# Heavy six-axis robot arm

## Who needs it
Line builders put robots into cells for spot welding and for handling heavy parts. They buy the bare arm and add tools and fences. They want one floor-mounted arm for both jobs.

## What it must do
- Carry 180 kg, its centre up to 200 mm ahead of the robot's flange and 250 mm off the flange's axis
- Reach 2,896 mm from the base axis to the wrist centre
- Move at 90°/s or more on the three main axes, and 150°/s on the wrist axes
- Turn fully round at the base, with no dead sector
- Bend the wrist 110° each way; roll wrist and tool 300° each way
- Repeat within ±0.1 mm
- Hold its load when power fails
- Let any motor be changed on site without re-teaching

## Limits
- Mass: 1,250 kg at most
- Foot: within 920 mm square; rear connections may overhang by 250 mm
- Protection: IP65

## What it meets
- Tools: ISO 9409-1-125-11-M10; wide tools need the same bolt pattern at least 90 mm further out, removable
- Our existing cabinet: 400 V, six servo amplifiers of 70 A peak, 24 V for brakes, Ethernet
- Two 13 mm air hoses and three tool cables, from base to forearm
- A concrete floor, and forklift forks up to 140 x 60 mm
- An amber light on the arm that shows live drives

## Volume and cost
- 400 a year
- Factory cost below €26,000 without the cabinet

## The maker
A general machine builder with sheet-metal, welding, machining, gear-cutting, printing and paint shops, but no tooth grinding. Foundries, forges, moulders, heat treaters and electronics firms supply the rest.

# The design

## What 180 kg asks of six axes

1. **Load cases.** The payload weighs 180 × 9.81 = 1,766 N. With the flange 215 mm from the wrist centre, its centre lies √(415² + 250²) = 484 mm from that point. Axis 6 holds 1,766 × 0.25 = 441 Nm; axes 4 and 5 hold 855 Nm each, before the wrist's own weight. At axis 3 the payload gives 1,766 × 1.685 = 3.0 kNm, and the wrist, estimated at 75 kg, adds 0.9 kNm. At axis 2, stretched out, the payload gives 5.4 kNm. The arm's own parts, on estimated masses, bring this to about 11 kNm.

2. **Links.** The shoulder stands 350 mm ahead of axis 1 and 675 mm up. The link arm is 1,350 mm long and the forearm 1,200 mm, with its centreline 41 mm below the elbow. Axis 2 stops 5° above level, so the reach is 350 + 1,350 cos 5° + 1,201 = 2,896 mm.

3. **Two motor sizes.** Three 27 Nm motors drive the main axes and three 7.3 Nm motors the wrist, which keeps purchasing and spares simple. The large ones peak at 75 Nm, or 62.5 A at 1.2 Nm/A, inside the cabinet's 70 A. Output below is motor torque × ratio × 0.8.

| Axis | Ratio | Static load | Rated / peak | Speed |
|---|---|---|---|---|
| 1 | 257 | none | 5.5 / 15.4 kNm | 105°/s |
| 2 | 267 | 4.4 kNm after balancing (estimate) | 5.8 / 16.0 kNm | 107°/s |
| 3 | 252 | about 4 kNm | 5.4 / 15.1 kNm | 114°/s |
| 4 | 222 | 0.86 kNm | 1.3 / 3.6 kNm | 179°/s |
| 5 | 240 | 0.86 kNm | 1.4 / 3.8 kNm | 172°/s |
| 6 | 153 | 0.44 kNm | 0.89 / 2.4 kNm | 219°/s |

4. **Reducers.** Every axis ends in a bought cycloidal reducer whose two main bearings also carry the link. Any spur stage comes before it, so its backlash is divided by the reducer's ratio.

## Holding up a three-metre arm

5. **A balancer on axis 2.** Without one, 11 kNm faces a rated 5.8 kNm. A steel spring for the same pull would store about 13 kJ. At 2 J/cm³ that is some 52 kg of wire. An oil cylinder with two 0.75 l gas accumulators is lighter. Bore 63 and rod 40 mm leave 1,861 mm², so 235 bar pulls with 44 kN. At a lever of 170 mm, with the link arm fully lowered, that takes 7.4 kNm off the motor. In other poses it takes less, which leaves the motor at most about 4.4 kNm to hold. Without its pressure, motor 2 would face the full 11 kNm again. So its gauge has a contact in the cabinet's stop circuit, which stops the robot and sets the brakes below 150 bar; with the link arm upright it is charged to 165. At 150 bar the stretched arm leaves 11 − 7.4 × 150 / 235 = 6.3 kNm, little over the rated 5.8, until the brakes hold.

6. **Iron low, aluminium high.** Base, column, link arm and neck are ductile iron. Forearm and swivel frame are A356, because iron there would weigh about 2.6 times as much and load axes 2 and 3. Just behind the wrist joint the 244 mm forearm tube, 11 mm thick, bears about 5 MPa (2.05 kNm / 449 cm³), so stiffness matters more than strength.

7. **Sand castings.** Welded boxes would need many plates, followed by stress relief and the same machining. At 400 a year, cored sand castings give hollow, curved links for the price of patterns. Permanent moulds this large would not pay back.

8. **The foot.** It is 830 mm square, with eight M24 anchors. An estimated emergency-stop moment of 49 kNm loads the worst anchor with about 25 kN, or 72 MPa. Two tunnels of 159 x 85 mm take the forks.

## Three drives through one wrist

9. **Wrist motors behind the elbow.** At the wrist, three 11 kg motors would add 33 × 9.81 × 1.2 = 390 Nm to axis 3 and make the wrist bulky. Behind the elbow they act as a small counterweight. The price is three long shafts and more gears.

10. **Connecting shafts.** Each is a 38 x 1.5 mm tube with welded hubs, 805 mm between its keys. A pinned-end tube of that length whirls at about 9,600 rpm; the fastest runs at 6,900. Steel towers carry the pinions' rear bearings back toward the motors. Without them the span would be about 920 mm and whirl would fall to 7,400 rpm, too close.

11. **Nested shafts.** Axis 5 goes through a hollow shaft inside axis 4, and axis 6 through a 15 mm shaft inside that. Mitre gears turn both drives at the wrist centre. Axis 6 gears down only in its reducer, so its thin shafts carry just the motor's 20 Nm peak. A direct 1:1 pair at the 80 mm shaft spacing would need 40-tooth gears reaching 122 mm from the axis, but the housing's bore ends at 104 mm. A 20-tooth idler bridges the gap.

12. **Teeth left as hobbed.** Buying in flank grinding for every gear works against the cost aim. Backlash is 0.1 mm a mesh. On axis 1 that becomes 0.1 / 140 / 55 × 3,380 = 0.04 mm at the load.

## Lines, stops and sealing

13. **Hollow axis 1.** Lines outside the column would wrap round it, so they rise through a tube of 108 mm bore. The motor stands 170 mm beside the axis and drives a gear that surrounds the tube. Motor leads for axes 3 to 6 run in a 50 mm conduit, tool lines in a 72 mm one.

14. **More than a full turn.** A fixed stop would leave a dead sector. The column's lug instead pushes a sliding stop along a slot, and axis 1 covers ±185°. Axes 2, 3 and 5 have buffers; axes 4 and 6 have software limits.

15. **Zeroing.** On every axis a gauge pin finds a notch in the neighbouring link, so that a new motor can be zeroed. On axis 6 two marks would be too coarse, as the eye cannot line them up within 0.03 mm. Instead a 13 mm plate on reducer 6 holds the pin over the tool flange's rim.

16. **Tool spacer.** A waisted aluminium spool repeats the flange's pattern 109 mm further out: eleven M10 threads on a 125 mm circle, the pin hole in the twelfth place, and an 80 mm bore, 15 mm deep. With a raised ring instead of the bore, a tool made for the flange would not fit. The 69 mm between its discs lets the M10 screws in from the side. Its mass counts as payload.

## Making

- Castings: sand-cast, seats milled, holes drilled in jigs.
- Gears: 16MnCr5, turned, hobbed, case-hardened, bores and seats ground.
- Shafts and pins: mostly 42CrMo4, turned, with ground seats.
- Balancer: threaded turned parts; ground barrel bore, chromed rod.
- Junction box and brackets: laser-cut sheet, bent where needed. This needs no tooling.
- Zeroing plate of axis 6: milled from flat steel.
- Bought: motors, reducers, mitre gears, bearings, seals, accumulators, conduits, light.

## Assembly and service

1. Bolt the base to an open stand fixed to the floor; fit the cable tube from below and the sliding stop from above.
2. Join column and reducer 1, lower them on, drive the reducer's screws from below, add motor 1.
3. Add link arm, forearm and their motors.
4. Build the neck with its nested shafts and gear housing aside, and bolt it to the forearm.
5. Slide in each connecting shaft from behind, then its motor.
6. Fit swivel frame, reducers 5 and 6, zeroing plate, gears and tool flange.
7. Pin the balancer and charge it.
8. Pull in the lines, close the box, fill with oil, zero the axes. The foot is anchored last, in the customer's cell. There the earth lead goes on before the air hoses, as one of them runs down over its screw.

All six motors come off with the links in place; motors 1 and 2 are reached through openings in the column. The arm must be supported before a motor with its brake comes off. Motor 2 also holds it down: unloaded, the arm pulls with 11 − 5.4 = 5.6 kNm, the balancer with 7.4 kNm. So motor 2 must stay on until there is a strut that locks the link arm to the column.

## Check against the brief

- Payload: static torque met on every axis by motor and ratio; reducer bearings and dynamic loads to be tested.
- Reach: met, 2,896 mm.
- Speeds: met by gearing; slowest main axis 105°/s for 90, slowest wrist axis 172°/s for 150.
- Full turn: met, ±185°.
- Wrist bend: met, −122.5° to +125° for ±110°. Wrist roll and tool: met, ±350° for ±300°.
- Repeatability: to be tested.
- Power failure: to be tested. On paper brake 2 holds 60 × 267 = 16 kNm, even against the unbalanced 11 kNm.
- Motor change without re-teaching: missed on axis 2, as nothing locks the link arm while motor 2 is off. To be tested on the others: for 0.1 mm at the load, the pin of axis 6 must find its notch within 0.1 × 80 / 250 = 0.03 mm, and that of axis 1 within 0.1 × 337 / 3,380 = 0.01 mm.
- Mass: met as drawn, 1,106 kg of 1,250; the stops and strut still to come have 144 kg left.
- Foot: met, 830 mm square within 920. Rear overhang: met by the hoses, at 183 mm, and by the signal plugs, at 195 mm, as both are angled and their lines leave along the box. With straight hose fittings it would be fitting 189 + bend about 100 + half width 11 = 300 mm. To be tested with the motor cable's plug: its socket ends at 145 + 29 = 174 mm, which leaves 76 mm, so it has to be a low plug whose cable leaves sideways.
- IP65: to be tested; joints have O-rings, lip seals or gaskets.
- Tool pattern: met at the flange, and on the removable spacer, which has the same threads, pin hole and bore 109 mm further out.
- Cabinet: met for 400 V and 62.5 A peak, with 24 V brakes and an Ethernet resolver board; not met at the plug, as 6 × (3 + 2) = 30 motor and brake cores are too many for a 24-contact 24B insert. A modular insert or a second socket, with contacts for the large motors' 22.5 A, has to be chosen before release. Whether the stop circuit has an input for the balancer's contact must be asked of the buyer.
- Hoses and cables: met, two and three.
- Floor and forks: met for fork size; anchors to be tested in the customer's concrete.
- Amber light: met, if the cabinet switches it with the drive power, which the buyer has still to confirm.
- Cost: not costed, so the €26,000 is open until parts and hours are priced. Shared motors, sand castings, hobbed teeth and bent sheet serve it.

A weak spot I accept:

- Three neck screws need an angle driver.

Five I don't accept:
- Motor 6 can give more torque than a catalogue reducer of this size is rated for; its current must be limited.
- The connecting shafts are reamed in line but not balanced.
- Buffers are meant to survive a run at teaching speed, which no sum or test shows yet; a full-speed run damages them.
- Nothing locks the link arm to the column while motor 2 is off.
- The motor socket has no insert yet that takes all 30 motor and brake cores.

To be done next; none of it is in the model that follows, and all of it holds up the release:

1. Work out and test stops that halt the loaded arm from full speed; they may add mass.
2. Work out a strut that locks link arm to column both ways while motor 2 is off: the pose, its seats on both castings, and its section for the balancer's 7.4 kNm one way and the arm's weight the other. Until then motor 2 must stay on.
3. Get reducer 6's permitted torque from its maker, set motor 6's current limit by it, and work out whether that still holds 0.44 kNm and accelerates the load.
4. Work out how much runout the connecting shafts may have at 6,900 rpm, and balance them if reaming can't keep within it.
5. Choose a modular insert or a second socket for the 30 motor and brake cores, with low plugs whose cables leave sideways.

design.py (build123d, millimetres) builds the pieces and their assembly, and ends with product, the parts list, where each made piece names the folder of its shop programs. Its other words: bodies: what moves as one, the first standing still; joins: how the copies of a body hold; joints: a tree, each at 0 in the pose drawn; stops: copies that meet at the end of a range; loops: pins that close a linkage; couples: gears, screws, belts and cables; springs: their two ends; cables: drawn only; order: each copy with the way it comes from, and how far; show: about six seconds of the product at work; stands: false if it is held, hung or bolted down; mounted: what a wall, door or bench holds; carries: the load of its use; yearly: how many are made in a year; spec: the ratings, loads, sizes and flows of such a product; drives: what moves each axis; tools: tool points with their payload. Part 1 of 5:

FILE: design.py
"""Six-axis floor robot, 180 kg payload, 2,896 mm reach.

Every link has a frame on its own axis: x along the shoulder and elbow axes, the link arm up z, the forearm and the flange toward -y.
Castings are drawn in the frame of their link; round pieces are drawn along z.
"""
from functools import cache
from math import acos, atan2, cos, degrees, hypot, pi, radians, sin, sqrt, tan
from typing import NamedTuple

from build123d import *


# ---------------------------------------------------------------- axes
SHOULDER_OUT, SHOULDER_UP = 350, 675
LINK_LENGTH, FOREARM, FOREARM_DROP, FLANGE_OUT = 1350, 1200, 41, 215
POSE = {"A1": -1.8, "A2": -133.5, "A3": 145, "A4": -6, "A5": 31.5, "A6": -6}
LIMITS = {"A1": (-185, 185), "A2": (-140, -5), "A3": (-120, 155), "A4": (-350, 350), "A5": (-122.5, 125), "A6": (-350, 350)}
SPEEDS = {"A1": 105, "A2": 107, "A3": 114, "A4": 179, "A5": 172, "A6": 219}
ZEROS = {"A1": 0, "A2": -120, "A3": 100, "A4": 0, "A5": 0, "A6": 0}  # where each feeler stands over its notch
REDUCTION = {"A1": 55, "A2": 267, "A3": 252, "A4": 74, "A5": 80, "A6": 153}  # of the reducers alone

COLUMN = Rot(0, 0, POSE["A1"])
LINK = COLUMN * Pos(0, -SHOULDER_OUT, SHOULDER_UP) * Rot(POSE["A2"] + 90, 0, 0)
ARM = LINK * Pos(0, 0, LINK_LENGTH) * Rot(POSE["A3"] - 90, 0, 0)
WRIST = ARM * Pos(0, -FOREARM, -FOREARM_DROP)
NECK = WRIST * Rot(0, POSE["A4"], 0)
SWIVEL = NECK * Rot(POSE["A5"], 0, 0)
FLANGE = SWIVEL * Rot(0, POSE["A6"], 0)

# A round piece's z laid along an axis of its link.
RIGHT = Location(Plane.YZ)
LEFT = Location(Plane((0, 0, 0), x_dir=(0, 1, 0), z_dir=(-1, 0, 0)))
BACK = Location(Plane.ZX)
FORTH = Location(Plane((0, 0, 0), x_dir=(0, 0, 1), z_dir=(0, -1, 0)))
UP, DOWN = Location(), Rot(180, 0, 0)
FRONT, REAR = Rot(90, 0, 0), Rot(90, 180, 0)  # sketches in x and z, drawn out toward -y and +y

SHOULDER = Pos(0, -SHOULDER_OUT, SHOULDER_UP)  # on the column
ELBOW = Pos(0, 0, LINK_LENGTH)  # on the link arm
TUBE = Pos(0, -FOREARM, -FOREARM_DROP)  # the wrist centre, on the arm


# ---------------------------------------------------------------- sketches and bodies
def polar(radius, angle):
    return radius * cos(radians(angle)), radius * sin(radians(angle))


def spread(count, first=0):
    return [first + 360 * k / count for k in range(count)]


def groups(middles, count, pitch):
    """Angles of count holes, pitch apart, about each of the middles."""
    return [middle + pitch * (k - (count - 1) / 2) for middle in middles for k in range(count)]


def mirrored(half):
    """Corners on one side of the v axis, closed by their mirror image."""
    return [*half, *[(-c[0], *c[1:]) for c in reversed(half) if c[0]]]


def blends(corners):
    """For each corner (u, v) or (u, v, radius) of a closed outline: the point itself, or the start, middle and end of its arc.
    A negative radius is a chamfer of that size, and gives its two ends."""
    points, out = [Vector(c[0], c[1]) for c in corners], []
    for k, corner in enumerate(corners):
        here, before, after = points[k], points[k - 1] - points[k], points[(k + 1) % len(points)] - points[k]
        if len(corner) < 3 or not corner[2]:
            out.append([here])
            continue
        if corner[2] < 0:
            out.append([here - side.normalized() * corner[2] for side in (before, after)])
            continue
        half = radians(before.get_angle(after)) / 2
        room = [side.length * (0.48 if len(other) > 2 and other[2] else 0.96)
                for side, other in ((before, corners[k - 1]), (after, corners[(k + 1) % len(points)]))]
        back = min(corner[2] / tan(half), *room)
        inward = (before.normalized() + after.normalized()).normalized()
        out.append([here + before.normalized() * back, here + inward * back * (1 - sin(half)) / cos(half),
                    here + after.normalized() * back])
    return out


def outline(corners, at=UP):
    """A face with straight sides and rounded or chamfered corners, in the xy plane of at."""
    turns, edges = blends(corners), []
    for here, following in zip(turns, turns[1:] + turns[:1]):
        edges += [Edge.make_three_point_arc(*here) if len(here) == 3 else Edge.make_line(*here)] if len(here) > 1 else []
        edges.append(Edge.make_line(here[-1], following[0]))
    return Face(Wire(edges)).moved(at)


def box_corners(u0, u1, v0, v1, radius=0):
    return [(u0, v0, radius), (u1, v0, radius), (u1, v1, radius), (u0, v1, radius)]


def teardrop(radius, corners, at=UP):
    """A circle about the origin, drawn out by two tangents to the corners, which run anticlockwise."""
    touch = [polar(radius, degrees(atan2(c[1], c[0]) + way * acos(radius / hypot(c[0], c[1]))))
             for c, way in ((corners[0], -1), (corners[-1], 1))]
    a, b = (degrees(atan2(v, u)) for u, v in touch)
    turns = blends([touch[0], *corners, touch[1]])
    edges = [Edge.make_three_point_arc(touch[1], polar(radius, b + (a - b) % 360 / 2), touch[0])]
    for here, following in zip(turns, turns[1:]):
        edges += [Edge.make_three_point_arc(*here)] if len(here) == 3 else []
        edges.append(Edge.make_line(here[-1], following[0]))
    return Face(Wire(edges)).moved(at)


def prism(corners, z0, z1, at=UP):
    face = corners if isinstance(corners, Face) else outline(corners)
    return Solid.extrude(face.moved(Pos(0, 0, z0)), (0, 0, z1 - z0)).moved(at)


def disc(radius, z0, z1, at=UP):
    return Solid.make_cylinder(radius, abs(z1 - z0), Plane.XY.offset(min(z0, z1))).moved(at)


def turned(profile, at=UP):
    """A solid of revolution about z from its corners (r, z) or (r, z, radius)."""
    return Solid.revolve(outline(profile, Location(Plane.XZ)), 360, Axis.Z).moved(at)


def lofted(faces, ruled=False):
    return Solid.make_loft([face.outer_wire() for face in faces], ruled)


def even(rows, count):
    """Rows at even steps, on curves that pass through the given ones and never overshoot them."""
    steps = [hypot(b[0] - a[0], max(abs(v - u) for u, v in zip(a[1:], b[1:]))) for a, b in zip(rows, rows[1:])]
    rates = [[(v - u) / h for u, v in zip(a, b)] for a, b, h in zip(rows, rows[1:], steps)]
    slopes = [rates[0], *([2 * p * q / (p + q) if p * q > 0 else 0 for p, q in zip(a, b)] for a, b in zip(rates, rates[1:])), rates[-1]]
    out = []
    for i in range(count):
        s, k = i * sum(steps) / (count - 1), 0
        while k < len(steps) - 1 and s > steps[k]:
            s, k = s - steps[k], k + 1
        t, h = s / steps[k], steps[k]
        out.append([(1 + 2 * t) * (1 - t) ** 2 * a + t * (1 - t) ** 2 * h * p + t * t * (3 - 2 * t) * b + t * t * (t - 1) * h * q
                    for a, b, p, q in zip(rows[k], rows[k + 1], slopes[k], slopes[k + 1])])
    return out


def rim(solid, at, z):
    """The edges of a solid that lie in the plane z of at."""
    plane = Plane(at)
    return [e for e in solid.edges() if all(abs(plane.to_local_coords(e @ t).Z - z) < 1e-3 for t in (0, 0.3, 0.6))]


def pad(corners, z0, z1, edge, at=UP):
    """A prism whose far end, z1, has a rounded edge."""
    solid = prism(corners, z0, z1)
    return solid.fillet(edge, rim(solid, UP, z1)).moved(at)


def boss(radius, z0, z1, edge=3, at=UP):
    return turned([(0, z0), (radius, z0), (radius, z1, edge), (0, z1)], at)


def stepped(start, rows, edge=0.5, bore=False):
    """Corners of a stepped shaft or bore from z = start; a row is a diameter and where it ends. Edges that stand out get a lead-in."""
    sizes, ends = [None, *[d for d, _ in rows], None], [start, *[z for _, z in rows]]

    def lead_in(d, other):
        return -edge if d and (other is None or (other - d if bore else d - other) > 3 * edge) else 0

    return list(dict.fromkeys((d / 2, ends[k + side], lead_in(d, sizes[k + 2 * side])) for k, (d, _) in enumerate(rows) for side in (0, 1)))


class Round(NamedTuple):
    """A turned piece along z: the corners of its outside and of its bore, z rising, and its grooves as (floor diameter, from, to)."""
    outside: list
    bore: list = ()
    grooves: list = ()
    bore_grooves: list = ()

    @property
    def corners(self):
        top, bottom = ([] if self.bore and self.bore[end][0] else [(0, self.outside[end][1])] for end in (-1, 0))
        return [*self.outside, *top, *reversed(self.bore), *bottom]


def section(shape):
    """Half the section of a round piece, to revolve."""
    face = outline(shape.corners)
    for corners in [box_corners(d / 2, d, z0, z1) for d, z0, z1 in shape.grooves] + [box_corners(0, d / 2, z0, z1)
            for d, z0, z1 in shape.bore_grooves]:
        face = (face - outline(corners)).face()
    return face.moved(Location(Plane.XZ))


def ring(bore, outside, z0, z1, edge=0):
    return Round(stepped(z0, [(outside, z1)], edge), stepped(z0, [(bore, z1)], edge, bore=True))


class Strip(NamedTuple):
    """Bent sheet: the corners of one face, seen along the bends, with the metal to their left. radius: inside, if more than the thickness."""
    path: list
    thickness: float
    radius: float = 0

    @property
    def corners(self):
        t, r, points = self.thickness, self.radius or self.thickness, [Vector(*p) for p in self.path]
        ways = [(b - a).normalized() for a, b in zip(points, points[1:])]
        near, far = [], []
        for point, a, b in zip(points, [ways[0], *ways], [*ways, ways[-1]]):
            turn, across = a.cross(b).Z, Vector(0, 0, 1).cross(a + b) * t / (1 + a.dot(b))
            inner, outer = (r, r + t) if abs(turn) > 1e-6 else (0, 0)
            near.append((point.X, point.Y, outer if turn > 0 else inner))
            far.append((point.X + across.X, point.Y + across.Y, inner if turn > 0 else outer))
        return near + far[::-1]


# ---------------------------------------------------------------- teeth
PRESSURE_ANGLE, BACKLASH = 20, 0.05


def flank(module, teeth, radius):
    """Half the angle of an involute tooth at a radius."""
    pitch = module * teeth / 2
    lean, here = radians(PRESSURE_ANGLE), acos(min(1, pitch * cos(radians(PRESSURE_ANGLE)) / radius))
    return degrees((pi * module - 2 * BACKLASH) / (4 * pitch) + tan(lean) - lean - tan(here) + here)


def tooth_gap(module, teeth, over=0.5):
    """The gap between two teeth, about the x axis, open beyond the tips."""
    pitch = module * teeth / 2
    root, tip = pitch - 1.25 * module, pitch + module + over
    foot = max(root + 0.1 * module, pitch * cos(radians(PRESSURE_ANGLE)))
    one, other = ([polar(r, way * (180 / teeth - flank(module, teeth, r))) for r in (root, foot, (foot + tip) / 2, tip)] for way in (-1, 1))
    return Face(Wire([Edge.make_line(*one[:2]), Edge.make_three_point_arc(*one[1:]), Edge.make_line(one[3], other[3]),
                      Edge.make_three_point_arc(*other[:0:-1]), Edge.make_line(other[1], other[0]), Edge.make_line(other[0], one[0])]))


class Teeth(NamedTuple):
    """Spur teeth from z = start to end, the first on the x axis."""
    module: float
    count: int
    start: float
    end: float

    @property
    def tip(self):
        return self.module * (self.count + 2)

    def gaps(self):
        gap = prism(tooth_gap(self.module, self.count), self.start, self.end)
        return [gap.moved(Rot(0, 0, angle)) for angle in spread(self.count, 180 / self.count)]


def meshed(turn, toward, teeth, other):
    """The angle of a wheel with other teeth that lies toward the given angle from one that stands at turn."""
    return toward + 180 + 180 / other - (turn - toward) * teeth / other


# ---------------------------------------------------------------- holes and screws
PITCH = {3: 0.5, 4: 0.7, 5: 0.8, 6: 1, 8: 1.25, 10: 1.5, 12: 1.75, 16: 2, 20: 2.5, 24: 3}
CLEARANCE = {3: 3.4, 4: 4.5, 5: 5.5, 6: 6.6, 8: 9, 10: 11, 12: 13.5, 16: 17.5, 20: 22}
HEAD = {3: (5.5, 2.5), 4: (7, 3), 5: (8.5, 4), 6: (10, 5), 8: (13, 6), 10: (16, 8), 12: (18, 10), 16: (24, 14), 20: (30, 17)}  # ISO 4762: across, key
POINT = 0.3  # a drill's point, of its diameter


class Drilled(NamedTuple):
    """A hole from the origin of at, down its -z. kind: through, blind (with the drill's point), flat, reamed, blind reamed, bored, or a bore's lead-in. thread: the tapped depth."""
    at: Location
    d: float
    depth: float
    kind: str = "through"
    thread: float = 0
    pitch: float = 0

    @property
    def core(self):
        return round(self.d - self.pitch + 0.001, 1) if self.thread else self.d

    def room(self):
        r, core = self.d / 2, self.core / 2
        if self.kind == "lead-in":
            return turned([(0, 0), (r + self.depth, 0), (r - 1, -self.depth - 1), (0, -self.depth - 1)], self.at)
        side = [(r, 0), (r, -self.thread), (core, -self.thread), (core, -self.depth)] if 0 < self.thread < self.depth else [(r, 0),
            (r, -self.depth)]
        return turned([(0, 0), *side, (0, -self.depth - ("blind" in self.kind) * POINT * self.core)], self.at)


def tapped(at, d, thread, pitch=0, through=False):
    pitch = pitch or PITCH[d]
    return Drilled(at, d, thread if through else round(thread + 3 * pitch), "through" if through else "blind", thread, pitch)


def rooms(holes):
    return [hole.room() for hole in holes]


def threads(holes):
    return [{"male": False, "d": h.d, "pitch": h.pitch, "from": list(h.at.position), "to": list((h.at * Pos(0, 0, -h.thread)).position)}
            for h in holes if h.thread]


class Screws(NamedTuple):
    """Socket screws: size, length, what they clamp, and the seat of each head, z toward the head."""
    d: int
    length: int
    grip: float
    seats: list

    def on(self, place):
        """The same screws, as the piece at that place has them."""
        return self._replace(seats=[place.inverse() * seat for seat in self.seats])

    def clear(self, start=0, end=None):
        return [Drilled(seat * Pos(0, 0, -start), CLEARANCE[self.d], (end or self.grip) - start) for seat in self.seats]

    def sunk(self, depth, across=0):
        return [Drilled(seat * Pos(0, 0, depth), across or round(HEAD[self.d][0] * 1.1), depth, "flat") for seat in self.seats]

    def tap(self, through=0):
        depth = through or round(self.length - self.grip + 1.5 * PITCH[self.d] + 0.5)
        return [tapped(seat * Pos(0, 0, -self.grip), self.d, depth, through=bool(through)) for seat in self.seats]


def fine_thread(d, pitch, z0, z1, male=True):
    return {"male": male, "d": d, "pitch": pitch, "from": [0, 0, z0], "to": [0, 0, z1]}


def circle_of(at, radius, angles, z, way=UP):
    return [at * Pos(*polar(radius, angle), z) * way for angle in angles]


def points_of(at, points, z, way=UP):
    return [at * Pos(u, v, z) * way for u, v in points]


def four(u, v):
    return [(u, v), (-u, v), (-u, -v), (u, -v)]


# ---------------------------------------------------------------- static seals
CORD, GROOVE_WIDTH, GROOVE_DEPTH = 2, 3, 1.5  # squeezed by a quarter, in a groove that is filled to 70%


class ORing(NamedTuple):
    """An O-ring about z, named by its bore. way: 1 or -1 in a face at z that looks that way, 0 round a spigot."""
    size: float
    z: float
    way: int = 0

    @property
    def middle(self):
        return self.z - self.way * (GROOVE_DEPTH - CORD / 2)

    @property
    def groove(self):
        return self.size, self.z - GROOVE_WIDTH / 2, self.z + GROOVE_WIDTH / 2

    def room(self):
        r = (self.size + CORD) / 2
        if self.way:
            return turned(box_corners(r - GROOVE_WIDTH / 2, r + GROOVE_WIDTH / 2, self.z - self.way * GROOVE_DEPTH, self.z))
        return turned(box_corners(self.size / 2, r + GROOVE_DEPTH, *self.groove[1:]))


def sealing(bore, z):
    """The O-ring on a spigot that goes into this bore."""
    return ORing(bore - 2 * GROOVE_DEPTH, z)


# ---------------------------------------------------------------- motors
class Motor(NamedTuple):
    """Servomotor with brake and resolver; its flange lies at z = 0 and its shaft points to -z."""
    frame: float
    body: float
    cap: float
    spigot: float
    circle: float
    screw: int
    flange: float
    shaft: float
    shaft_length: float
    torque: float  # rated, N m
    peak: float

    @property
    def seal(self):
        return ORing(self.spigot + 3, 0, -1)


MAIN_MOTOR = Motor(190, 181, 241, 180, 215, 12, 18, 32, 58, 27, 75)
WRIST_MOTOR = Motor(126, 150, 195, 110, 130, 8, 12, 19, 40, 7.3, 20)
SPIGOT = 5  # how deep the pilots go
PLAY, PRESS, BEARING_FIT, SNUG = 0.05, 0.02, 0.01, 0.012  # on the diameter: a sliding seat, a pressed hub, k5 for a ball bearing, k6 for a bearing and a hub
# DIN 6885 by shaft: width, height, depth in the shaft, length. The thin-walled shafts of 34 and 50 take a smaller key.
# At the motors' peak torque no flank in the wrist bears more than 80 MPa.
KEYS = {15: (5, 5, 3, 22), 16: (5, 5, 3, 32), 19: (6, 6, 3.5, 32), 32: (10, 8, 5, 36), **dict.fromkeys((30, 34, 50), (8, 7, 4, 25))}
CIRCLIPS = {12: (1, 11.5, 2.1), 15: (1, 14.3, 2.2), 17: (1, 16.2, 2.3), 30: (1.5, 28.6, 3.5), 50: (2, 47, 5.1)}  # DIN 471 by shaft: thickness, groove, width
BORE_CIRCLIP = (1.5, 37, 3.4)  # DIN 472 for a bore of 35, likewise
BEARINGS = {"6001": (12, 28, 8), "6003": (17, 35, 10), "6004": (20, 42, 12), "6007": (35, 62, 14), "6202": (15, 35, 11),
            "61810": (50, 65, 7), "62201": (12, 32, 14)}
SHIMS = {"6202": (25, 0.5), "6007": (50, 1)}  # DIN 988, behind an outer ring: bore, thickness; chosen to set a mitre's mesh
PLUG_THREAD, CARTRIDGE_THREAD = (18, 1.5), (12, 1)  # oil plugs, zeroing cartridges
CARTRIDGE, FEELER = 12, 16  # from a cartridge's seat to the end of its thread, and to the face that has the notch
TORQUE_PIN, TORQUE_PIN_LAND = (8, 16), 2  # the pilot centres a wrist output, and a hardened diamond pin keeps it from turning


def spigot(bore):
    """The h6 diameter that goes into an H7 pilot bore."""
    return bore - (0.04 if bore > 200 else 0.03)


def easy_spigot(bore):
    """The f7 diameter for a large pilot that centres no motor's shaft in a reducer."""
    return bore - 0.1


def housing(bearing):
    """The N7 bore that holds an outer ring."""
    return BEARINGS[bearing][1] - PRESS


def sliding(bearing):
    """The H6 bore of an outer ring that goes in with its shaft; its load stands still."""
    return BEARINGS[bearing][1] + BEARING_FIT


def motor_screws(motor, places, length):
    return Screws(motor.screw, length, motor.flange,
                  [seat for place in places for seat in circle_of(place, motor.circle / 2, spread(4, 45), motor.flange)])


# ---------------------------------------------------------------- base and axis 1
FOOT, FOOT_THICK, FOOT_RELIEF = 415, 30, 8
BASE_PLATE = [(0, -381, 900), (178, -357, 60), (262, -FOOT, 35), (305, -FOOT, 25), (FOOT, -305, 25)]
BASE_ROWS = [(29, 412, 262, 366), (35, 411, 232, 352), (48, 409, 206, 339), (89, 406, 163, 316), (176, 402, 112, 282), (240, 399, 80, 257)]  # z, half width, half length at the side and in the middle
BASE_WALL, BASE_ROOF = 13, ((215, 230), (410, 182))  # the roof's radius and height at its top and at its shoulder
BASE_NECK, BASE_WELL, BASE_SEAT, BASE_DECK = 212, 196, 250, 222
FORK_POCKET = (229, 388, 89, 174, 22)
BASE_RECESS, BASE_RECESS_FLOOR = 108, 97
LIMITER_ROOM = (-270, -215), ((BASE_RECESS_FLOOR - BASE_WALL - 1, 58), (148, 28))  # y from and to; z and half width
ANCHORS = [*four(295, 380), *four(380, 295)]  # M24 anchor bolts
LOCATORS, TIE_DOWNS = four(339, 339), four(374, 324)
BOX_FACE, BOX_MIDDLE, BOX_MOUTH = 385, 135, 55  # where the junction box sits

A1_RADIUS, A1_NOSE, A1_CARRIER, A1_INPUT, A1_BORE = 245, 220, 186, 88, 62
A1_TEETH, A1_POCKET_TOP, A1_TOP, A1_POCKETS = 277, 310, 352, 18
A1_CIRCLE, A1_GEAR_SEAT, A1_GEAR_WIDTH = 231, 405, 30
A1_MODULE, A1_WHEEL, A1_PINION = 2.5, 112, 24
A1_MOTOR_OUT, A1_MOTOR_SEAT = A1_MODULE * (A1_WHEEL + A1_PINION) / 2, 500
A1_MOTOR = Pos(0, A1_MOTOR_OUT, A1_MOTOR_SEAT) * Rot(0, 0, -90)
TUBE_OUTSIDE, TUBE_SEAT, TUBE_FLANGE, TUBE_TOP = 120, 124, 152, 472  # the cable tube
LUG_THICK, LUG_SWEEP, LUG_OUT, LUG_HALF = 15, 38, 315, 29
OVERRUN = 2  # degrees from the end of a range to its stop
# Axis 1 turns more than once round, so its lug drags a trailing stop along a slot behind the column until the slot ends
TRAIL_OUT, TRAIL_POST, TRAIL_FOOT, TRAIL_FLOOR, TRAIL_PAD, TRAIL_TOP, TRAIL_PLATE = 283, 36, 55, 212, 226, 284, 8
TRAIL_PLAN, TRAIL_PLAY = (-190, 190, 234, 330, 10), 0.5
TRAIL_SPAN, TRAIL_RIB, TRAIL_CORNER = 65, 238, 2  # between the centres of the foot's round ends; the top of its rib; the post's edges
TRAIL_BUFFER = (40, 25)  # one on each side of the stop's post, where the lug meets it
trail_buffers = [Pos(0, 0, TRAIL_TOP - TRAIL_BUFFER[0] / 2) * side * Pos(0, 0, TRAIL_POST / 2) for side in (RIGHT, LEFT)]
trail_past = radians(LIMITS["A1"][1] + OVERRUN / 2 - 180)
trail_travel = round((LUG_HALF + (TRAIL_OUT + TRAIL_BUFFER[0] / 2) * sin(trail_past)) / cos(trail_past) + TRAIL_BUFFER[1] + TRAIL_POST / 2)
A1_GAUGE, GAUGE_HALF = Pos(0, 353, 362) * BACK, 20  # on a tongue of the plate that keeps the trailing stop in its slot
tongue = A1_GAUGE.position.Y - TRAIL_PLATE
STOP_PLATE = Strip([(tongue, A1_GAUGE.position.Z + 11), (tongue, TRAIL_PAD + TRAIL_PLATE), (TRAIL_PLAN[2], TRAIL_PAD + TRAIL_PLATE)],
                   TRAIL_PLATE, 12)

a1_angles = [a - 90 for a in spread(A1_POCKETS, 180 / A1_POCKETS)]
lug_angles = [a for a in a1_angles if abs((a + 270) % 360 - 180) < LUG_SWEEP]
a1_case_screws = Screws(12, 90, A1_TOP - A1_TEETH, circle_of(UP, A1_CIRCLE, [a for a in a1_angles if a not in lug_angles], A1_TEETH, DOWN))
lug_screws = Screws(12, 110, A1_TOP - A1_TEETH + LUG_THICK, circle_of(UP, A1_CIRCLE, lug_angles, A1_TEETH - LUG_THICK, DOWN))
a1_carrier_screws = Screws(16, 45, BASE_SEAT - SPIGOT - BASE_DECK, circle_of(UP, 150, spread(18), BASE_DECK, DOWN))
tube_screws = Screws(5, 16, 10, circle_of(UP, 69, spread(4, 45), BASE_DECK - 10, DOWN))
a1_gear_screws = Screws(8, 30, A1_GEAR_WIDTH - 10, circle_of(UP, 77, spread(8), A1_GEAR_SEAT + A1_GEAR_WIDTH - 10))
a1_motor_screws = motor_screws(MAIN_MOTOR, [A1_MOTOR], 35)
stop_plate_screws = Screws(8, 20, TRAIL_PLATE,
                           points_of(Pos(0, TRAIL_OUT), [*four(60, 36), *four(110, 36)], TRAIL_PAD + TRAIL_PLATE))

# ---------------------------------------------------------------- column and axis 2
COLUMN_DECK, GEAR_ROOM = 460, (208, 440)
RING, RING_FACE, RING_WALL, RING_EDGE = 220, 6, 18, 16
HOOD = [(190, -318, 200), (500, -235, 60), (470, -130, 200), (270, 45, 700)]  # about the shoulder
HOOD_ROOM = [(192, -298, 180), (400, -242, 30), (400, -100, 100), (262, 27, 600)]
HOOD_POCKET = [(20, COLUMN_DECK + 2), (118, COLUMN_DECK + 2, 12), (108, 520, 60), (20, 600)], 140, 172  # y and z; x from and to
HOOD_PLANS = [(340, 138, 262), (920, 58, 168)]  # z, the outer face's x at the front and beside axis 1
RING_WINDOW = (-315, 669, 212, 168, -30)  # middle, half axes, slant
TAIL_ROWS = [(-175, 14, 100, 400, 785, 30), (-120, 10, 118, 395, 762, 30), (-30, -72, 130, 385, 738, 34), (70, -160, 138, 378, 727, 38),
             (180, -176, 134, 375, 723, 38), (290, -176, 114, 380, 720, 38),
             (400, -176, 90, 418, 717, 38), (468, -175, 74, 455, 710, 38), (508, -166, 60, 505, 680, 38), (526, -148, 42, 560, 640, 34)]  # y, x from and to, z from and to, corner
TAIL_TOP = [(-128, 400, 100), (-112, 45, 120), (-25, -62, 50), (94, -62, 50), (102, 275, 160), (52, 412, 100)]
TAIL_WINDOW = [(140, 612, 14), (235, 478, 30), (365, 478, 90), (462, 600, 28)]
TAIL_RIB = [(220, 388), (320, 394), (470, 468), (470, 492), (300, 418, 100), (220, 414)]  # on the tail's floor: y and z
TAIL_RIB_AT, TAIL_RIB_WIDTH = -50, 50
EARS, EAR_OUT = (22, 158), 272
A2_WALL, A2_RADIUS, A2_NOSE, A2_CARRIER = (RING_FACE + SPIGOT, 35), 202, 172, 158
A2_LINK, A2_FLANGE, A2_CIRCLE = -120, -52, 188
A2_AXIS = SHOULDER * RIGHT
A2_MOTOR = A2_AXIS * Pos(0, 0, A2_WALL[1])
PIVOT, CRANK, BALANCER_X, PIN = (450, 650), 172, -245, 40  # the balancer's rear pin on the column, its front pin on the link arm
EYE_WIDTH, PIN_SEAT, PIN_COLLAR, COLLAR_WIDTH = 66, 64, 50, 5
PIVOT_AXIS = Pos(0, *PIVOT) * RIGHT
CLAMP_PAD, FLANK_PAD = Pos(-236, 45, 452), Pos(140, 70, 680) * RIGHT  # carry the conduit rail and the supply conduit's first clamp

A2_SCREWS, A2_FACE = 137, 151  # the circle of the reducer's screws, and how far the machined face under them reaches
a2_carrier_screws = Screws(16, 45, A2_WALL[1] - A2_WALL[0], circle_of(A2_AXIS, A2_SCREWS, spread(18, 10), A2_WALL[1]))
a2_motor_screws = motor_screws(MAIN_MOTOR, [A2_MOTOR], 35)
HOLDER_ARC, HOLDER_THICK, BUFFER, BUFFER_OUT = (86, 178), 20, (48, 34), 244  # angles from the link arm's rear
a2_angles = spread(36, 5)
holder_angles = [a for a in a2_angles if HOLDER_ARC[0] + 5 < a < HOLDER_ARC[1] - 5]
a2_case_screws = Screws(12, 90, A2_FLANGE - A2_LINK,
                        circle_of(RIGHT, A2_CIRCLE, [a for a in a2_angles if a not in holder_angles], A2_FLANGE))
holder_screws = Screws(12, 110, A2_FLANGE - A2_LINK + HOLDER_THICK, circle_of(RIGHT, A2_CIRCLE, holder_angles, A2_FLANGE + HOLDER_THICK))
buffer_seats = [RIGHT * Rot(0, 0, angle) * Pos(BUFFER_OUT, 0, A2_FLANGE + 14) * Rot(way, 0, 0) for angle, way in zip(HOLDER_ARC, (90, -90))]
STOP_THICK = 50
STOP_ANGLES = [angle + 90 + limit + way * 10 for angle, limit, way in zip(HOLDER_ARC, LIMITS["A2"], (-1, 1))]  # where the buffers meet the column, 2 degrees past the range
A2_GAUGE_ANGLE, A2_GAUGE_X = -40, -131  # on a post of the column, over the link arm's flange
A2_GAUGE = A2_AXIS * Rot(0, 0, A2_GAUGE_ANGLE) * Pos(A2_RADIUS + FEELER, 0, A2_GAUGE_X) * RIGHT
TAIL_PAD = Pos(106, 362, 648) * RIGHT
RING_PAD = Pos(52, -SHOULDER_OUT - 6, SHOULDER_UP + RING + 4)

# ---------------------------------------------------------------- link arm and axis 3
# z; x of the outer face, the crease, the inner ridge and the inner face; half width at the outer face, the crease and the ridge
LINK_ROWS = [(-30, -356, -256, -146, -126, 170, 208, 190), (160, -380, -274, -146, -123, 158, 186, 172),
             (225, -389, -280, -160, -125, 151, 177, 163), (300, -398, -285, -177, -145, 144, 168, 155),
             (450, -411, -294, -193, -161, 130, 152, 140),
             (620, -418, -299, -203, -172, 118, 140, 128), (800, -412, -298, -206, -177, 112, 134, 124),
             (1000, -384, -288, -206, -180, 115, 135, 127), (1150, -346, -272, -204, -183, 129, 146, 141),
             (LINK_LENGTH, -288, -246, -200, -186, 152, 161, 159)]
LINK_TRIM = [30, 40, 43, 45, 38, 32, 28, 22, 12, 0]  # how much slimmer the rear half is at each row
LINK_HEAD, LINK_HEAD_SLOPE, LINK_LIP, LINK_WALL = 161, 0.28, 14, 12
LINK_MOUTH = [(-440, 108), (-340, 50, 120), (-110, -22), (-110, -260), (-440, -260)]
LINK_UNDERSIDE = [(-260, 34), (-162, -105, 40), (-162, -260), (-260, -260)]
LINK_RECESS, LINK_FLOOR, LINK_FACE = 130, -222, -178
LINK_GROOVE = (330, 1010, 16, 85)  # from, to, depth, radius
FORK_OUTER, FORK_LUG, FORK_PLAY, PIN_PROUD = -312, 54, 4, 1  # play beside the eye, and the pin beyond the cheek
CRANK_AXIS = Pos(0, CRANK, 0) * RIGHT
A3_RADIUS, A3_NOSE, A3_CARRIER, A3_CIRCLE = 160, 137, 122, 149
A3_OUTPUT, A3_FLANGE, A3_ARM, A3_MOTOR_SEAT = -196, -150, -118, 105
A3_MOTOR, MOTOR_WALL = RIGHT * Pos(0, 0, A3_MOTOR_SEAT), 22
SUPPLY, HARNESS = 72, 50  # corrugated conduits
SUPPLY_X, SUPPLY_CLAMPS, CLAMP_STAND, CLAMP_WIDTH = -466, (225, 1075), 56, 36

a3_carrier_screws = Screws(16, 50, A3_OUTPUT - LINK_FLOOR, circle_of(ELBOW * RIGHT, 98, spread(18), LINK_FLOOR, DOWN))
a3_case_screws = Screws(12, 50, A3_ARM - A3_FLANGE, circle_of(RIGHT, A3_CIRCLE, spread(24, 7.5), A3_FLANGE, DOWN))
a3_motor_screws = motor_screws(MAIN_MOTOR, [A3_MOTOR], 35)
KEEPER = CRANK_AXIS * Pos(0, 0, FORK_OUTER - PIN_PROUD) * DOWN
LINK_EARTH = RIGHT * Pos(0, 30, -213) * DOWN
KEEPER_THICK = 6
keeper_screws = Screws(8, 20, KEEPER_THICK + PIN_PROUD, points_of(KEEPER, [(-38, 0), (38, 0)], KEEPER_THICK))
LINK_STUDS = [Pos(x, -92, z) * LEFT for z, x in ((475, -440), (645, -438))]
LIFTING_LUG = ELBOW * RIGHT * Rot(0, 0, 132) * Pos(178, 0, -220) * DOWN
# A block on the link arm's inner side has the notch of axis 3, and a buffer at each end for the nose on the arm's flank.
NOSE_ANGLE, NOSE_OUT, NOSE_SIZE, NOSE_TIP = 184, 200, (24, 20), -172  # half its length and width
NOSE_ROOT = [(-88, 38, 95, 45, 20), (-136, -1, -1, -1, 7)]  # x; how much it spreads inward, outward and aside; corner. It runs into the flange
BLOCK_FACE, ELBOW_BUFFER, ARM_LUG_TIP = -138, (40, 34), 22
ARM_NOSE = RIGHT * Rot(0, 0, NOSE_ANGLE) * Pos(NOSE_OUT, 0)
A3_GAUGE = RIGHT * Rot(0, 0, -80) * Pos(210, 0, BLOCK_FACE + FEELER)
elbow_buffers = [ELBOW * Rot(limit + way * OVERRUN - 90, 0, 0) * ARM_NOSE
                 * Pos(0, way * (NOSE_SIZE[1] + ELBOW_BUFFER[1]), BLOCK_FACE - 2 - ELBOW_BUFFER[0] / 2) * Rot(way * 90, 0, 0)
                 for limit, way in zip(LIMITS["A3"], (-1, 1))]

# ---------------------------------------------------------------- arm
ARM_RADIUS, ARM_WALL, ARM_FRONT, ARM_REAR = 122, 11, 430, 215  # the front from the wrist centre, the rear from the elbow
ARM_TUBE = [(ARM_RADIUS, ARM_FRONT), (ARM_RADIUS, 640, 2400), (97, 1040)]  # radius, distance from the wrist centre
ARM_ROWS = [(-700, 60, -145, 62, 50), (-500, 90, -160, 80, 62), (-330, 98, -172, 98, 52), (-170, 99, -184, 122, 40),
            (0, 99, -194, 150, 32), (130, 101, -194, 150, 30), (ARM_REAR - 3, 104, -184, 140, 26)]  # y, half width, bottom, top, corner
ARM_PADS, ARM_PAD_TOP, ARM_PAD_OUT, REAR_PLATE = -700, 66, 108, 28
SHAFT_OUT = 80  # the three drive shafts, from axis 4
SHAFTS = {"A4": (SHAFT_OUT, 0), "A5": (-48, 64), "A6": (-48, -64)}  # up, right
wrist_motors = {axis: TUBE * BACK * Pos(*spot, FOREARM + ARM_REAR) * Rot(0, 0, 0 if axis == "A4" else 180) for axis, spot in SHAFTS.items()}
wrist_motor_screws = motor_screws(WRIST_MOTOR, wrist_motors.values(), 25)
BEACON_AT, BEACON_PAD, BEACON_TOP = (45, 50), 182, 295
BEACON_ROOM = box_corners(-49, 39, -27, 27, 8), 120, BEACON_PAD - 18  # the pad's hollow: its plan about the beacon, z from and to
HARNESS_CLAMP = Pos(-30, -320, 114)
ARM_STUDS = [Pos(x, y, -22) * RIGHT for y, x in ((-420, 124), (-275, 112))]
SIDE_BOSS = Pos(103, -150, 30)
ARM_VENT = SIDE_BOSS * Pos(12, 0)
VENT_ROOM = [(-18, 22), (-30, 22), (-52, 17), (-92, 6)]  # the boss's hollow, open to the arm's: z from the boss's top and radius

# ---------------------------------------------------------------- wrist; distances from the wrist centre
A4_NECK, A4_FLANGE, A4_HOUSING, PLATE_FRONT, PLATE_REAR = 240, 270, 305, 415, 450
A4_NOSE, A4_PILOT, A4_CARRIER, A4_CIRCLE = 102, 104, 92, 112
A4_MOUTH = 48  # the carrier's bore, through which an anvil backs the input while its wheel goes on
A4_SPARE_HOLES = 84, 90, 180  # in the flange of reducer 4, between its groups of screws
NECK_FLANGE, NECK_RADIUS, NECK_TUBE, NECK_PILOT = 205, 93, 50, 40
HEAD_RADIUS, HEAD_ROOM, HEAD_LEFT, HEAD_FLOOR, HEAD_FLANGE, HEAD_FACE, HEAD_RIM = 60, 50, -55, -36, 29, 46, 92
THIN_CHEEK, THIN_RADIUS, THIN_END, GEAR_FLOOR = (-103, -66), 88, 168, -92
THICK_CHEEK, THICK_RADIUS, A5_PILOT, A5_FLANGE, A5_CIRCLE = (48, 88), 110, 90, 115, 100
BRIDGE, BRIDGE_HALF, BRIDGE_CORNER, BRIDGE_ROOF = 150, 83, 98, (98, 128)
A6_PILOT, A6_FLANGE, A6_NOSE, TOOL_BACK = 62, 172, 80, 195
CAP_RIM, CAP_TOP, CAP_FEET, CAP_BORE = 124, 175, (-10, 90, 190), 176
COVER_ROWS = [(-103, 0), (-112, 1), (-120, 5), (-127, 22), (-132, 52)]  # x, inset
MODULE, PINION, GEAR_WIDTH = 2, 20, 20  # input stages
WHEELS, WHEEL_AT = {"A4": 60, "A5": 60, "A6": PINION}, {"A4": 323, "A5": 355, "A6": 382}  # axis 6 gears down only behind its small mitres, and has an idler here
CHEEK_GEAR, IDLER, CHEEK_GEAR_WIDTH, CHEEK_GEAR_AT = 30, 32, 16, 95
IDLER_OUT = MODULE * (CHEEK_GEAR + IDLER) / 2
CROSS_OUT = 2 * IDLER_OUT
TRUNNION, TRUNNION_FLANGE, TRUNNION_SEAT = 50, 80, -78
NECK_BEARINGS, CROSS_BEARINGS = (68, A4_NECK - SPIGOT - SHIMS["6007"][1] - BEARINGS["6007"][2]), (38, 76)
WAVE_WASHER, WAVE_ROOM, MITRE_ROOM = (54, 61, 0.6), 3, 27  # bore, outside, strip; its fitted height; half the small mitres' pocket
HUB_GAP, A6_LAND, A6_GROOVE = 1.5, 6, 1  # between the head and the thin cheek's hub; the width of reducer 6's pilot, the relief inside it
CHEEK_MARKS = [(-90, THIN_RADIUS, 8.5, 122), (70, THICK_RADIUS, 18.5, 82)]  # x, and the flank's distance from axis 5, its slope and the way along it
PLUG_BOSS, HEAD_PLUG, CAP_PLUG = (-127, -14, 108), 140, 55
A4_GAUGE = BACK * Pos(*polar(98, 266), A4_NECK + 2 - FEELER) * DOWN  # between two screws of the neck's flange, over the nose of reducer 4
A5_GAUGE = Pos(66, 135) * BACK  # on a lug of the neck, over a pad of the thick cheek
# At each end of axis 5 a buffer on the roof of the bridge meets the neck
WRIST_BUFFER, WRIST_BUFFER_AT = (25, 8), 104
BRIDGE_SLOPE = (25, BRIDGE_ROOF[0]), (90, BRIDGE_ROOF[1] + 4)  # height, and distance from axis 5
wrist_buffers = [Rot(0, turn, 0) * Rot(-LIMITS["A5"][1] - OVERRUN / 2, 0, 0) * Pos(0, WRIST_BUFFER_AT, -NECK_TUBE - WRIST_BUFFER[1])
                 for turn in (0, 180)]
TOOL_RADIUS, TOOL_CIRCLE, TOOL_PILOT = 80, 62.5, 40  # ISO 9409-1-125-11-M10
ADAPTER_RADIUS, ADAPTER_WAIST, ADAPTER_BORE, ADAPTER_DISC, ADAPTER_LENGTH = 77, 50, 30, 20, 109

a4_case_screws = Screws(10, 180, ARM_FRONT - A4_FLANGE, circle_of(BACK, A4_CIRCLE, groups(spread(4, 45), 5, 9), A4_FLANGE, DOWN))
wrist_screws = Screws(8, 130, ARM_FRONT - 9 - A4_HOUSING, circle_of(BACK, A4_CIRCLE, (90, 270), ARM_FRONT - 9))  # keep the wrist closed when it is off the arm
neck_screws = Screws(10, 50, A4_NECK - NECK_FLANGE, circle_of(BACK, 82, groups(spread(3, 60), 7, 13.5), NECK_FLANGE, DOWN))
head_screws = Screws(8, 30, HEAD_FACE - HEAD_FLANGE, circle_of(RIGHT, 77, groups([180], 16, 16.5), HEAD_FLANGE, DOWN))
a5_case_screws = Screws(8, 40, A5_FLANGE - THICK_CHEEK[1],
                        circle_of(RIGHT, A5_CIRCLE, groups([40, 140], 5, 13) + groups([270], 9, 13), A5_FLANGE))
cap_screws = Screws(6, 35, 25, circle_of(RIGHT, A5_CIRCLE - 2, CAP_FEET, A5_FLANGE + 25))
a6_case_screws = Screws(8, 35, A6_FLANGE - BRIDGE, circle_of(FORTH, 89, groups(spread(4, 45), 4, 9), A6_FLANGE))
cover_screws = Screws(6, 16, 7, points_of(RIGHT, [(u, way * v) for u, v in ((70, 30), (14, 75), (-66, 67), (-140, 52)) for way in (1, -1)],
        THIN_CHEEK[0] - 7, DOWN))
trunnion_screws = Screws(5, 16, 7, circle_of(RIGHT, 33, spread(6, 30), TRUNNION_SEAT - 7, DOWN))
tool_screws = Screws(8, 25, 11, circle_of(FORTH, 49, spread(12, 15), TOOL_BACK + 11))
adapter_screws = Screws(10, 35, ADAPTER_DISC, circle_of(FORTH, TOOL_CIRCLE, spread(12)[1:], FLANGE_OUT + ADAPTER_DISC))
A6_GAUGE = FORTH * Pos(TOOL_RADIUS + FEELER, 0, TOOL_BACK + 9) * RIGHT  # on a plate that stands on a flat of reducer 6, over the tool flange's rim
ZEROING_PLATE = TOOL_RADIUS + FEELER - BRIDGE_HALF  # its thickness
zeroing_plate_screws = Screws(6, 20, ZEROING_PLATE, points_of(A6_GAUGE, [(-11, -43), (11, -43)], 0))
head_pin = RIGHT * Rot(0, 0, 42) * Pos(75, 0, HEAD_FACE) * DOWN  # x along the radius, z away from the carrier
flange_pin = FORTH * Rot(0, 0, 90) * Pos(49, 0, TOOL_BACK)  # likewise


# ---------------------------------------------------------------- reducers: bought, their insides
class Reducer(NamedTuple):
    """Cycloidal reducer along z. The carrier runs in two main bearings and a lip seal, the input in the carrier."""
    case: Round
    carrier: Round
    input: Round
    journal: float  # the carrier's radius inside the case
    bearings: tuple
    bearing: tuple  # section: across, wide
    seal: tuple  # from, to
    kilograms: tuple  # case, carrier, input, each main bearing, seal


def cycloidal(case, carrier, bore, shaft, journal, bearings, bearing, seal, kilograms, shield=0):
    """shield: the end, -1 or 1, at which the case is closed down to its input."""
    outside = stepped(*case, 1)
    z0, z1, wide = outside[0][1], outside[-1][1], 2 * journal + 1
    rows = {0: [(wide, z1)], -1: [(40, z0 + 3), (wide, z1)], 1: [(wide, z1 - 3), (24, z1)]}[shield]
    return Reducer(Round(outside, stepped(z0, rows, 0, True)), Round(stepped(*carrier, 1), stepped(*bore, 0, True)), shaft, journal,
                   bearings, bearing, seal, kilograms)


RUN, SQUEEZE = 0.1, 0.14  # on the diameter of a running fit; of a seal's section
# Teeth, bore, front and back from the apex, hub, module, outside. The small ones pass in front of the large one,
# and bear 880 MPa on their flanks at the motor's peak
BIG_MITRE, SMALL_MITRE = (32, 34, 23, NECK_BEARINGS[0], 48, 2, 66), (18, 15, 14, CROSS_BEARINGS[0], 24, 2.5, 45.5)
MITRE_RECESS, MITRE_SEAT, WHEEL_HUB = 31.5, 40, 6  # the large mitre's hollow front and the end of its shaft; the hubs of the input wheels
A1_PILOT, GEAR_PILOT, A3_INPUT_END, A5_REAR = A1_NOSE - 4, 136, -160, 142
ELBOW_SEAL, A3_ROOM = (52, 72, 8), -98  # the shaft seal in the arm's wall, and where the oil of reducer 3 ends
a1_foot, a4_input_end = BASE_SEAT - SPIGOT, WHEEL_AT["A4"] + GEAR_WIDTH + 5
REDUCERS = {
    "A1": cycloidal((BASE_SEAT + 5, [(2 * A1_NOSE, A1_TEETH), (2 * A1_RADIUS, A1_TOP), (easy_spigot(2 * A1_PILOT), A1_TOP + SPIGOT - 1)]),
                    (a1_foot, [(easy_spigot(2 * A1_CARRIER), A1_TOP)]),
                    (a1_foot, [(2 * A1_BORE, 290), (2 * A1_INPUT + 16 + RUN, 310), (2 * A1_INPUT + RUN, A1_TOP)]),
                    Round(stepped(290, [(2 * A1_INPUT + 16, 310), (2 * A1_INPUT, A1_GEAR_SEAT),
                                        (GEAR_PILOT - PLAY, A1_GEAR_SEAT + SPIGOT)]),
                          stepped(290, [(2 * A1_BORE, A1_GEAR_SEAT + SPIGOT)], bore=True)),
                    A1_CARRIER, (280, 326), (22, 22), (257, 269), (40, 52, 9, 3.2, 0.4)),
    "A2": cycloidal((A2_LINK - 2 * SPIGOT + 1, [(easy_spigot(2 * A2_NOSE), A2_LINK), (2 * A2_RADIUS, A2_FLANGE), (2 * A2_NOSE, -6)]),
                    (A2_LINK - SPIGOT, [(2 * A2_CARRIER - 8, -4), (spigot(2 * A2_CARRIER), A2_WALL[0])]),
                    (A2_LINK - SPIGOT, [(52 + RUN, -80), (64 + RUN, -60), (52 + RUN, A2_WALL[0])]),
                    Round(stepped(A2_LINK - SPIGOT, [(52, -80), (64, -60), (52, 28)]),
                          stepped(-25, [(0, -25), (MAIN_MOTOR.shaft, 28)], bore=True)),
                    A2_CARRIER - 4, (-114, -46), (20, 22), (-19, -8), (27, 62, 2.2, 2.6, 0.3), -1),

    "A3": cycloidal((LINK_FACE + 2, [(2 * A3_NOSE, A3_FLANGE), (2 * A3_RADIUS, A3_ARM), (spigot(2 * A3_NOSE), A3_ARM + 2 * SPIGOT - 1)]),
                    (A3_OUTPUT, [(easy_spigot(2 * A3_CARRIER), A3_ARM + SPIGOT)]),
                    (A3_OUTPUT, [(52 + RUN, -180), (64 + RUN, -165), (52 + RUN, A3_ARM + SPIGOT)]),
                    Round(stepped(-190, [(52, -180), (64, -165), (ELBOW_SEAL[0], A3_ROOM + 12)]),
                          stepped(A3_INPUT_END, [(0, A3_INPUT_END), (MAIN_MOTOR.shaft, A3_ROOM + 12)], bore=True)),
                    A3_CARRIER, (-162, -132), (16, 16), (-174, -165), (8.4, 25, 1.1, 1.3, 0.15)),
    "A4": cycloidal((A4_NECK + 2, [(2 * A4_NOSE, A4_FLANGE), (2 * ARM_RADIUS, A4_HOUSING),
                                   (spigot(2 * A4_PILOT), A4_HOUSING + 2 * SPIGOT)]),
                    (A4_NECK - SPIGOT, [(spigot(2 * NECK_PILOT), A4_NECK), (2 * A4_CARRIER, 315)]),
                    (A4_NECK - SPIGOT, [(A4_MOUTH, 262), (70 + RUN, 280), (60 + RUN, 315)]),
                    Round(stepped(262, [(70, 280), (60, WHEEL_AT["A4"] - WHEEL_HUB), (50 + PRESS, a4_input_end)]),
                          stepped(262, [(36, a4_input_end)], bore=True), [(CIRCLIPS[50][1], a4_input_end - 5, a4_input_end - 2.85)]),
                    A4_CARRIER, (264, 294), (10, 12), (247, 255), (5.5, 11, 1.2, 0.45, 0.07)),
    "A5": cycloidal((66, [(spigot(2 * A5_PILOT), THICK_CHEEK[1]), (2 * THICK_RADIUS, A5_FLANGE), (spigot(CAP_BORE), A5_REAR)]),
                    (HEAD_FACE - SPIGOT, [(spigot(2 * HEAD_ROOM), HEAD_FACE), (172, 65), (148, A5_REAR - 4)]),
                    (HEAD_FACE - SPIGOT, [(70, BIG_MITRE[3] + 1), (40 + RUN, 90), (50 + RUN, 105), (40 + RUN, A5_REAR - 4)]),
                    Round(stepped(MITRE_SEAT, [(BIG_MITRE[1] + PRESS, BIG_MITRE[3]), (40, 90), (50, 105), (40, A5_REAR - 4)])),
                    74, (80, 120), (14, 14), (68, 76), (5.6, 9.5, 0.8, 0.55, 0.07), 1),
    "A6": cycloidal((BRIDGE - SPIGOT, [(spigot(2 * A6_PILOT), BRIDGE), (2 * A6_NOSE, TOOL_BACK - 1)]),
                    (BRIDGE + 2, [(114, TOOL_BACK), (2 * TOOL_PILOT - PLAY, TOOL_BACK + SPIGOT)]),
                    (BRIDGE + 2, [(28, CROSS_OUT + SMALL_MITRE[3] + 1), (20 + RUN, 167), (28 + RUN, 177), (20 + RUN, 190), (0, 190)]),
                    Round(stepped(CROSS_OUT + SMALL_MITRE[2],
                                  [(SMALL_MITRE[1] + PRESS, CROSS_OUT + SMALL_MITRE[3]), (20, 167), (28, 177), (20, 189)])),
                    57, (154, 174), (6, 8), (186, 193), (3.8, 3, 0.12, 0.11, 0.03))}
CASE_SEALS = {"A1": ORing(440, A1_TOP, 1), "A2": ORing(350, A2_LINK, -1), "A3": ORing(278, A3_ARM, 1),
              "A4": sealing(2 * A4_PILOT, A4_HOUSING + SPIGOT), "A5": sealing(CAP_BORE, A5_REAR - 8), "A6": ORing(132, BRIDGE, -1)}
CARRIER_SEALS = {"A1": ORing(183, a1_foot, -1), "A2": ORing(183, A2_WALL[0], 1), "A3": ORing(158, A3_OUTPUT, -1),
                 "A4": ORing(113, A4_NECK, -1), "A5": ORing(113, HEAD_FACE, -1)}

# ---------------------------------------------------------------- drive parts
SET_SCREW, HUB = 8, 50
TUBE_RING = sealing(TUBE_SEAT, BASE_DECK + 10)
CABLE_TUBE = Round(stepped(BASE_DECK - 10, [(TUBE_FLANGE, BASE_DECK), (spigot(TUBE_SEAT), a1_foot), (TUBE_OUTSIDE, TUBE_TOP)]),
                   stepped(BASE_DECK - 10, [(108, TUBE_TOP)], 2, True), [TUBE_RING.groove])
A1_WHEEL_TEETH = Teeth(A1_MODULE, A1_WHEEL, A1_GEAR_SEAT, A1_GEAR_SEAT + A1_GEAR_WIDTH)
A1_PINION_TEETH = Teeth(A1_MODULE, A1_PINION, A1_WHEEL_TEETH.start - 2, A1_WHEEL_TEETH.end + 2)
CENTRE_GEAR = Round(stepped(A1_GEAR_SEAT, [(A1_WHEEL_TEETH.tip, A1_WHEEL_TEETH.end)]),
                    stepped(A1_GEAR_SEAT, [(GEAR_PILOT, A1_WHEEL_TEETH.end - 10), (250, A1_WHEEL_TEETH.end)], bore=True))
# The pinion is shrunk on, and a screw in the motor's shaft draws its nose up against the shaft's shoulder, clear of the housing.
MOTOR_GAP, PINION_NOSE = 2, 38
MOTOR_PINION = Round(stepped(A1_PINION_TEETH.start, [(A1_PINION_TEETH.tip, A1_PINION_TEETH.end), (HUB, A1_MOTOR_SEAT - MOTOR_GAP),
                                                     (PINION_NOSE, A1_MOTOR_SEAT)]),
                     stepped(A1_PINION_TEETH.start, [(MAIN_MOTOR.shaft - PRESS, A1_MOTOR_SEAT)], bore=True))
pinion_foot = A1_PINION_TEETH.start - 6
pinion_screws = Screws(12, 70, A1_MOTOR_SEAT - MAIN_MOTOR.shaft_length - pinion_foot, [Pos(0, 0, pinion_foot) * DOWN])
PINION_CAP = Round(stepped(pinion_foot, [(HUB, A1_PINION_TEETH.start), (MAIN_MOTOR.shaft - RUN, A1_PINION_TEETH.start + 10)]),
                   stepped(pinion_foot, [(CLEARANCE[pinion_screws.d], A1_PINION_TEETH.start + 10)], bore=True))
a3_shaft_end = A3_MOTOR_SEAT - MAIN_MOTOR.shaft_length - 1
ELBOW_SHAFT, ELBOW_KEYS = Round(stepped(A3_INPUT_END, [(MAIN_MOTOR.shaft - PLAY, a3_shaft_end)], 1)), (-135, a3_shaft_end - 22)
ELBOW_SLEEVE = ring(MAIN_MOTOR.shaft, HUB, 18, A3_MOTOR_SEAT - MOTOR_GAP, 1)
SLEEVE_SET = Pos(0, 0, 32) * Rot(0, 0, 90) * RIGHT * Pos(0, 0, HUB / 2)

GEAR_HOUSING = ring(2 * A4_PILOT, 2 * ARM_RADIUS, A4_HOUSING, PLATE_FRONT, 1)
plate_face = PLATE_FRONT - 2 * SPIGOT
centre_bearing = plate_face + 5  # between a circlip and a shim
CENTRE_GROOVE = (BORE_CIRCLIP[1], centre_bearing - BORE_CIRCLIP[0] - 0.1, centre_bearing)
PLATE_RINGS = [sealing(2 * A4_PILOT, z) for z in (PLATE_FRONT - SPIGOT, ARM_FRONT + 2 * SPIGOT)]
BEARING_PLATE = Round(stepped(plate_face, [(spigot(2 * A4_PILOT), PLATE_FRONT), (2 * ARM_RADIUS, ARM_FRONT),
        (spigot(2 * A4_PILOT), PLATE_REAR)], 1), (), [seal.groove for seal in PLATE_RINGS])
# A steel tower behind the plate holds each pinion's second bearing 134 from its first, and shortens the connecting shaft.
PLATE_BEARING, TOWER_END, TOWER_OUTSIDE, SEAL_WIDTH, STUB, STUB_SIZE = 540, 565, 46, 7, (570, 610), 16
tower_front, stub_key, plate_clip = plate_face + BEARINGS["6004"][2], sum(STUB) / 2, PLATE_BEARING + BEARINGS["6003"][2]
BEARING_TOWER = Round(stepped(tower_front, [(housing("6004") + 4 * PRESS, PLATE_REAR), (TOWER_OUTSIDE, TOWER_END)]),
                      stepped(tower_front, [(30, PLATE_BEARING), (housing("6003"), TOWER_END)], bore=True))
wheel_teeth = {axis: Teeth(MODULE, WHEELS[axis], at, at + GEAR_WIDTH) for axis, at in WHEEL_AT.items()}
pinion_teeth = {axis: Teeth(MODULE, PINION, at, at + GEAR_WIDTH) for axis, at in WHEEL_AT.items()}
WHEEL_BORES = {"A4": 50, "A5": 30, "A6": SMALL_MITRE[1]}  # every keyed gear of the wrist is tight on its seat, and is warmed to go on


def clip_groove(d, face, way=1):
    """The groove of a DIN 471 circlip that bears on z = face, on the side way."""
    return (CIRCLIPS[d][1], *sorted((face, face + way * (CIRCLIPS[d][0] + 0.1))))


def wheel_blank(teeth, bore):
    front = teeth.start - WHEEL_HUB
    return Round(stepped(front, [(bore + 16, teeth.start), (teeth.tip, teeth.end)]), stepped(front, [(bore, teeth.end)], bore=True))


# The hub of the axis 6 wheel passes the mitre's thrust on to the bearing behind it.
A6_WHEEL = Round(stepped(WHEEL_AT["A6"], [(wheel_teeth["A6"].tip, wheel_teeth["A6"].end), (SMALL_MITRE[4], centre_bearing)]),
                 stepped(WHEEL_AT["A6"], [(WHEEL_BORES["A6"], centre_bearing)], bore=True))
INPUT_IDLER_AT, input_idler_teeth = tuple(c / 2 for c in SHAFTS["A6"]), pinion_teeth["A6"]
input_idler_bearings = input_idler_teeth.start, input_idler_teeth.end - BEARINGS["6001"][2]
INPUT_IDLER = Round(stepped(input_idler_teeth.start, [(input_idler_teeth.tip, input_idler_teeth.end)]),
                    stepped(input_idler_teeth.start,
                            [(housing("6001"), input_idler_teeth.start + BEARINGS["6001"][2]), (24, input_idler_bearings[1]),
                             (housing("6001"), input_idler_teeth.end)], bore=True))
INPUT_PIN = Round(stepped(input_idler_teeth.start - 2.5,
                          [(12 + BEARING_FIT, input_idler_teeth.end), (16, plate_face), (12 + 2 * PRESS, plate_face + 20)]), (),
                  [clip_groove(12, input_idler_teeth.start, -1)])


def pinion_blank(axis):
    teeth = pinion_teeth[axis]
    return Round(stepped(teeth.start, [(teeth.tip, teeth.end), (26, plate_face), (20 + BEARING_FIT, tower_front + 1), (19.2, PLATE_BEARING),
            (17 + BEARING_FIT, STUB[0]), (STUB_SIZE - BEARING_FIT, STUB[1])]), (), [clip_groove(17, plate_clip)])


SHAFT_TUBE, SHAFT_WALL, HUB_LENGTH, HUB_SPIGOT = 38, 1.5, 52, 10  # 805 between its keys, it whirls at 9,600 rpm and runs at 6,900
shaft_end = FOREARM + ARM_REAR - GROOVE_DEPTH
FLOAT_RING = ORing(WRIST_MOTOR.shaft, shaft_end + GROOVE_DEPTH / 2)  # takes up the end float at the motor's shoulder
COUPLING_HUBS = {bore: Round(stepped(0, [(SHAFT_TUBE, HUB_LENGTH - HUB_SPIGOT), (SHAFT_TUBE - 2 * SHAFT_WALL - RUN, HUB_LENGTH)]),
                             stepped(0, [(bore, HUB_LENGTH)], bore=True)) for bore in (STUB_SIZE, WRIST_MOTOR.shaft)}
TUBE_ENDS = STUB[0] + HUB_LENGTH - HUB_SPIGOT, shaft_end - HUB_LENGTH + HUB_SPIGOT

# A wave washer holds the hollow shaft against a shim on reducer 4, the way its mitre pushes it.
# The centre shaft runs in two needle bearings behind its mitre, and in a ball bearing 300 further back.
NEEDLE, NEEDLE_AT = (15 + PLAY, 21, 12), (MITRE_SEAT, MITRE_SEAT + 52)  # HK1512
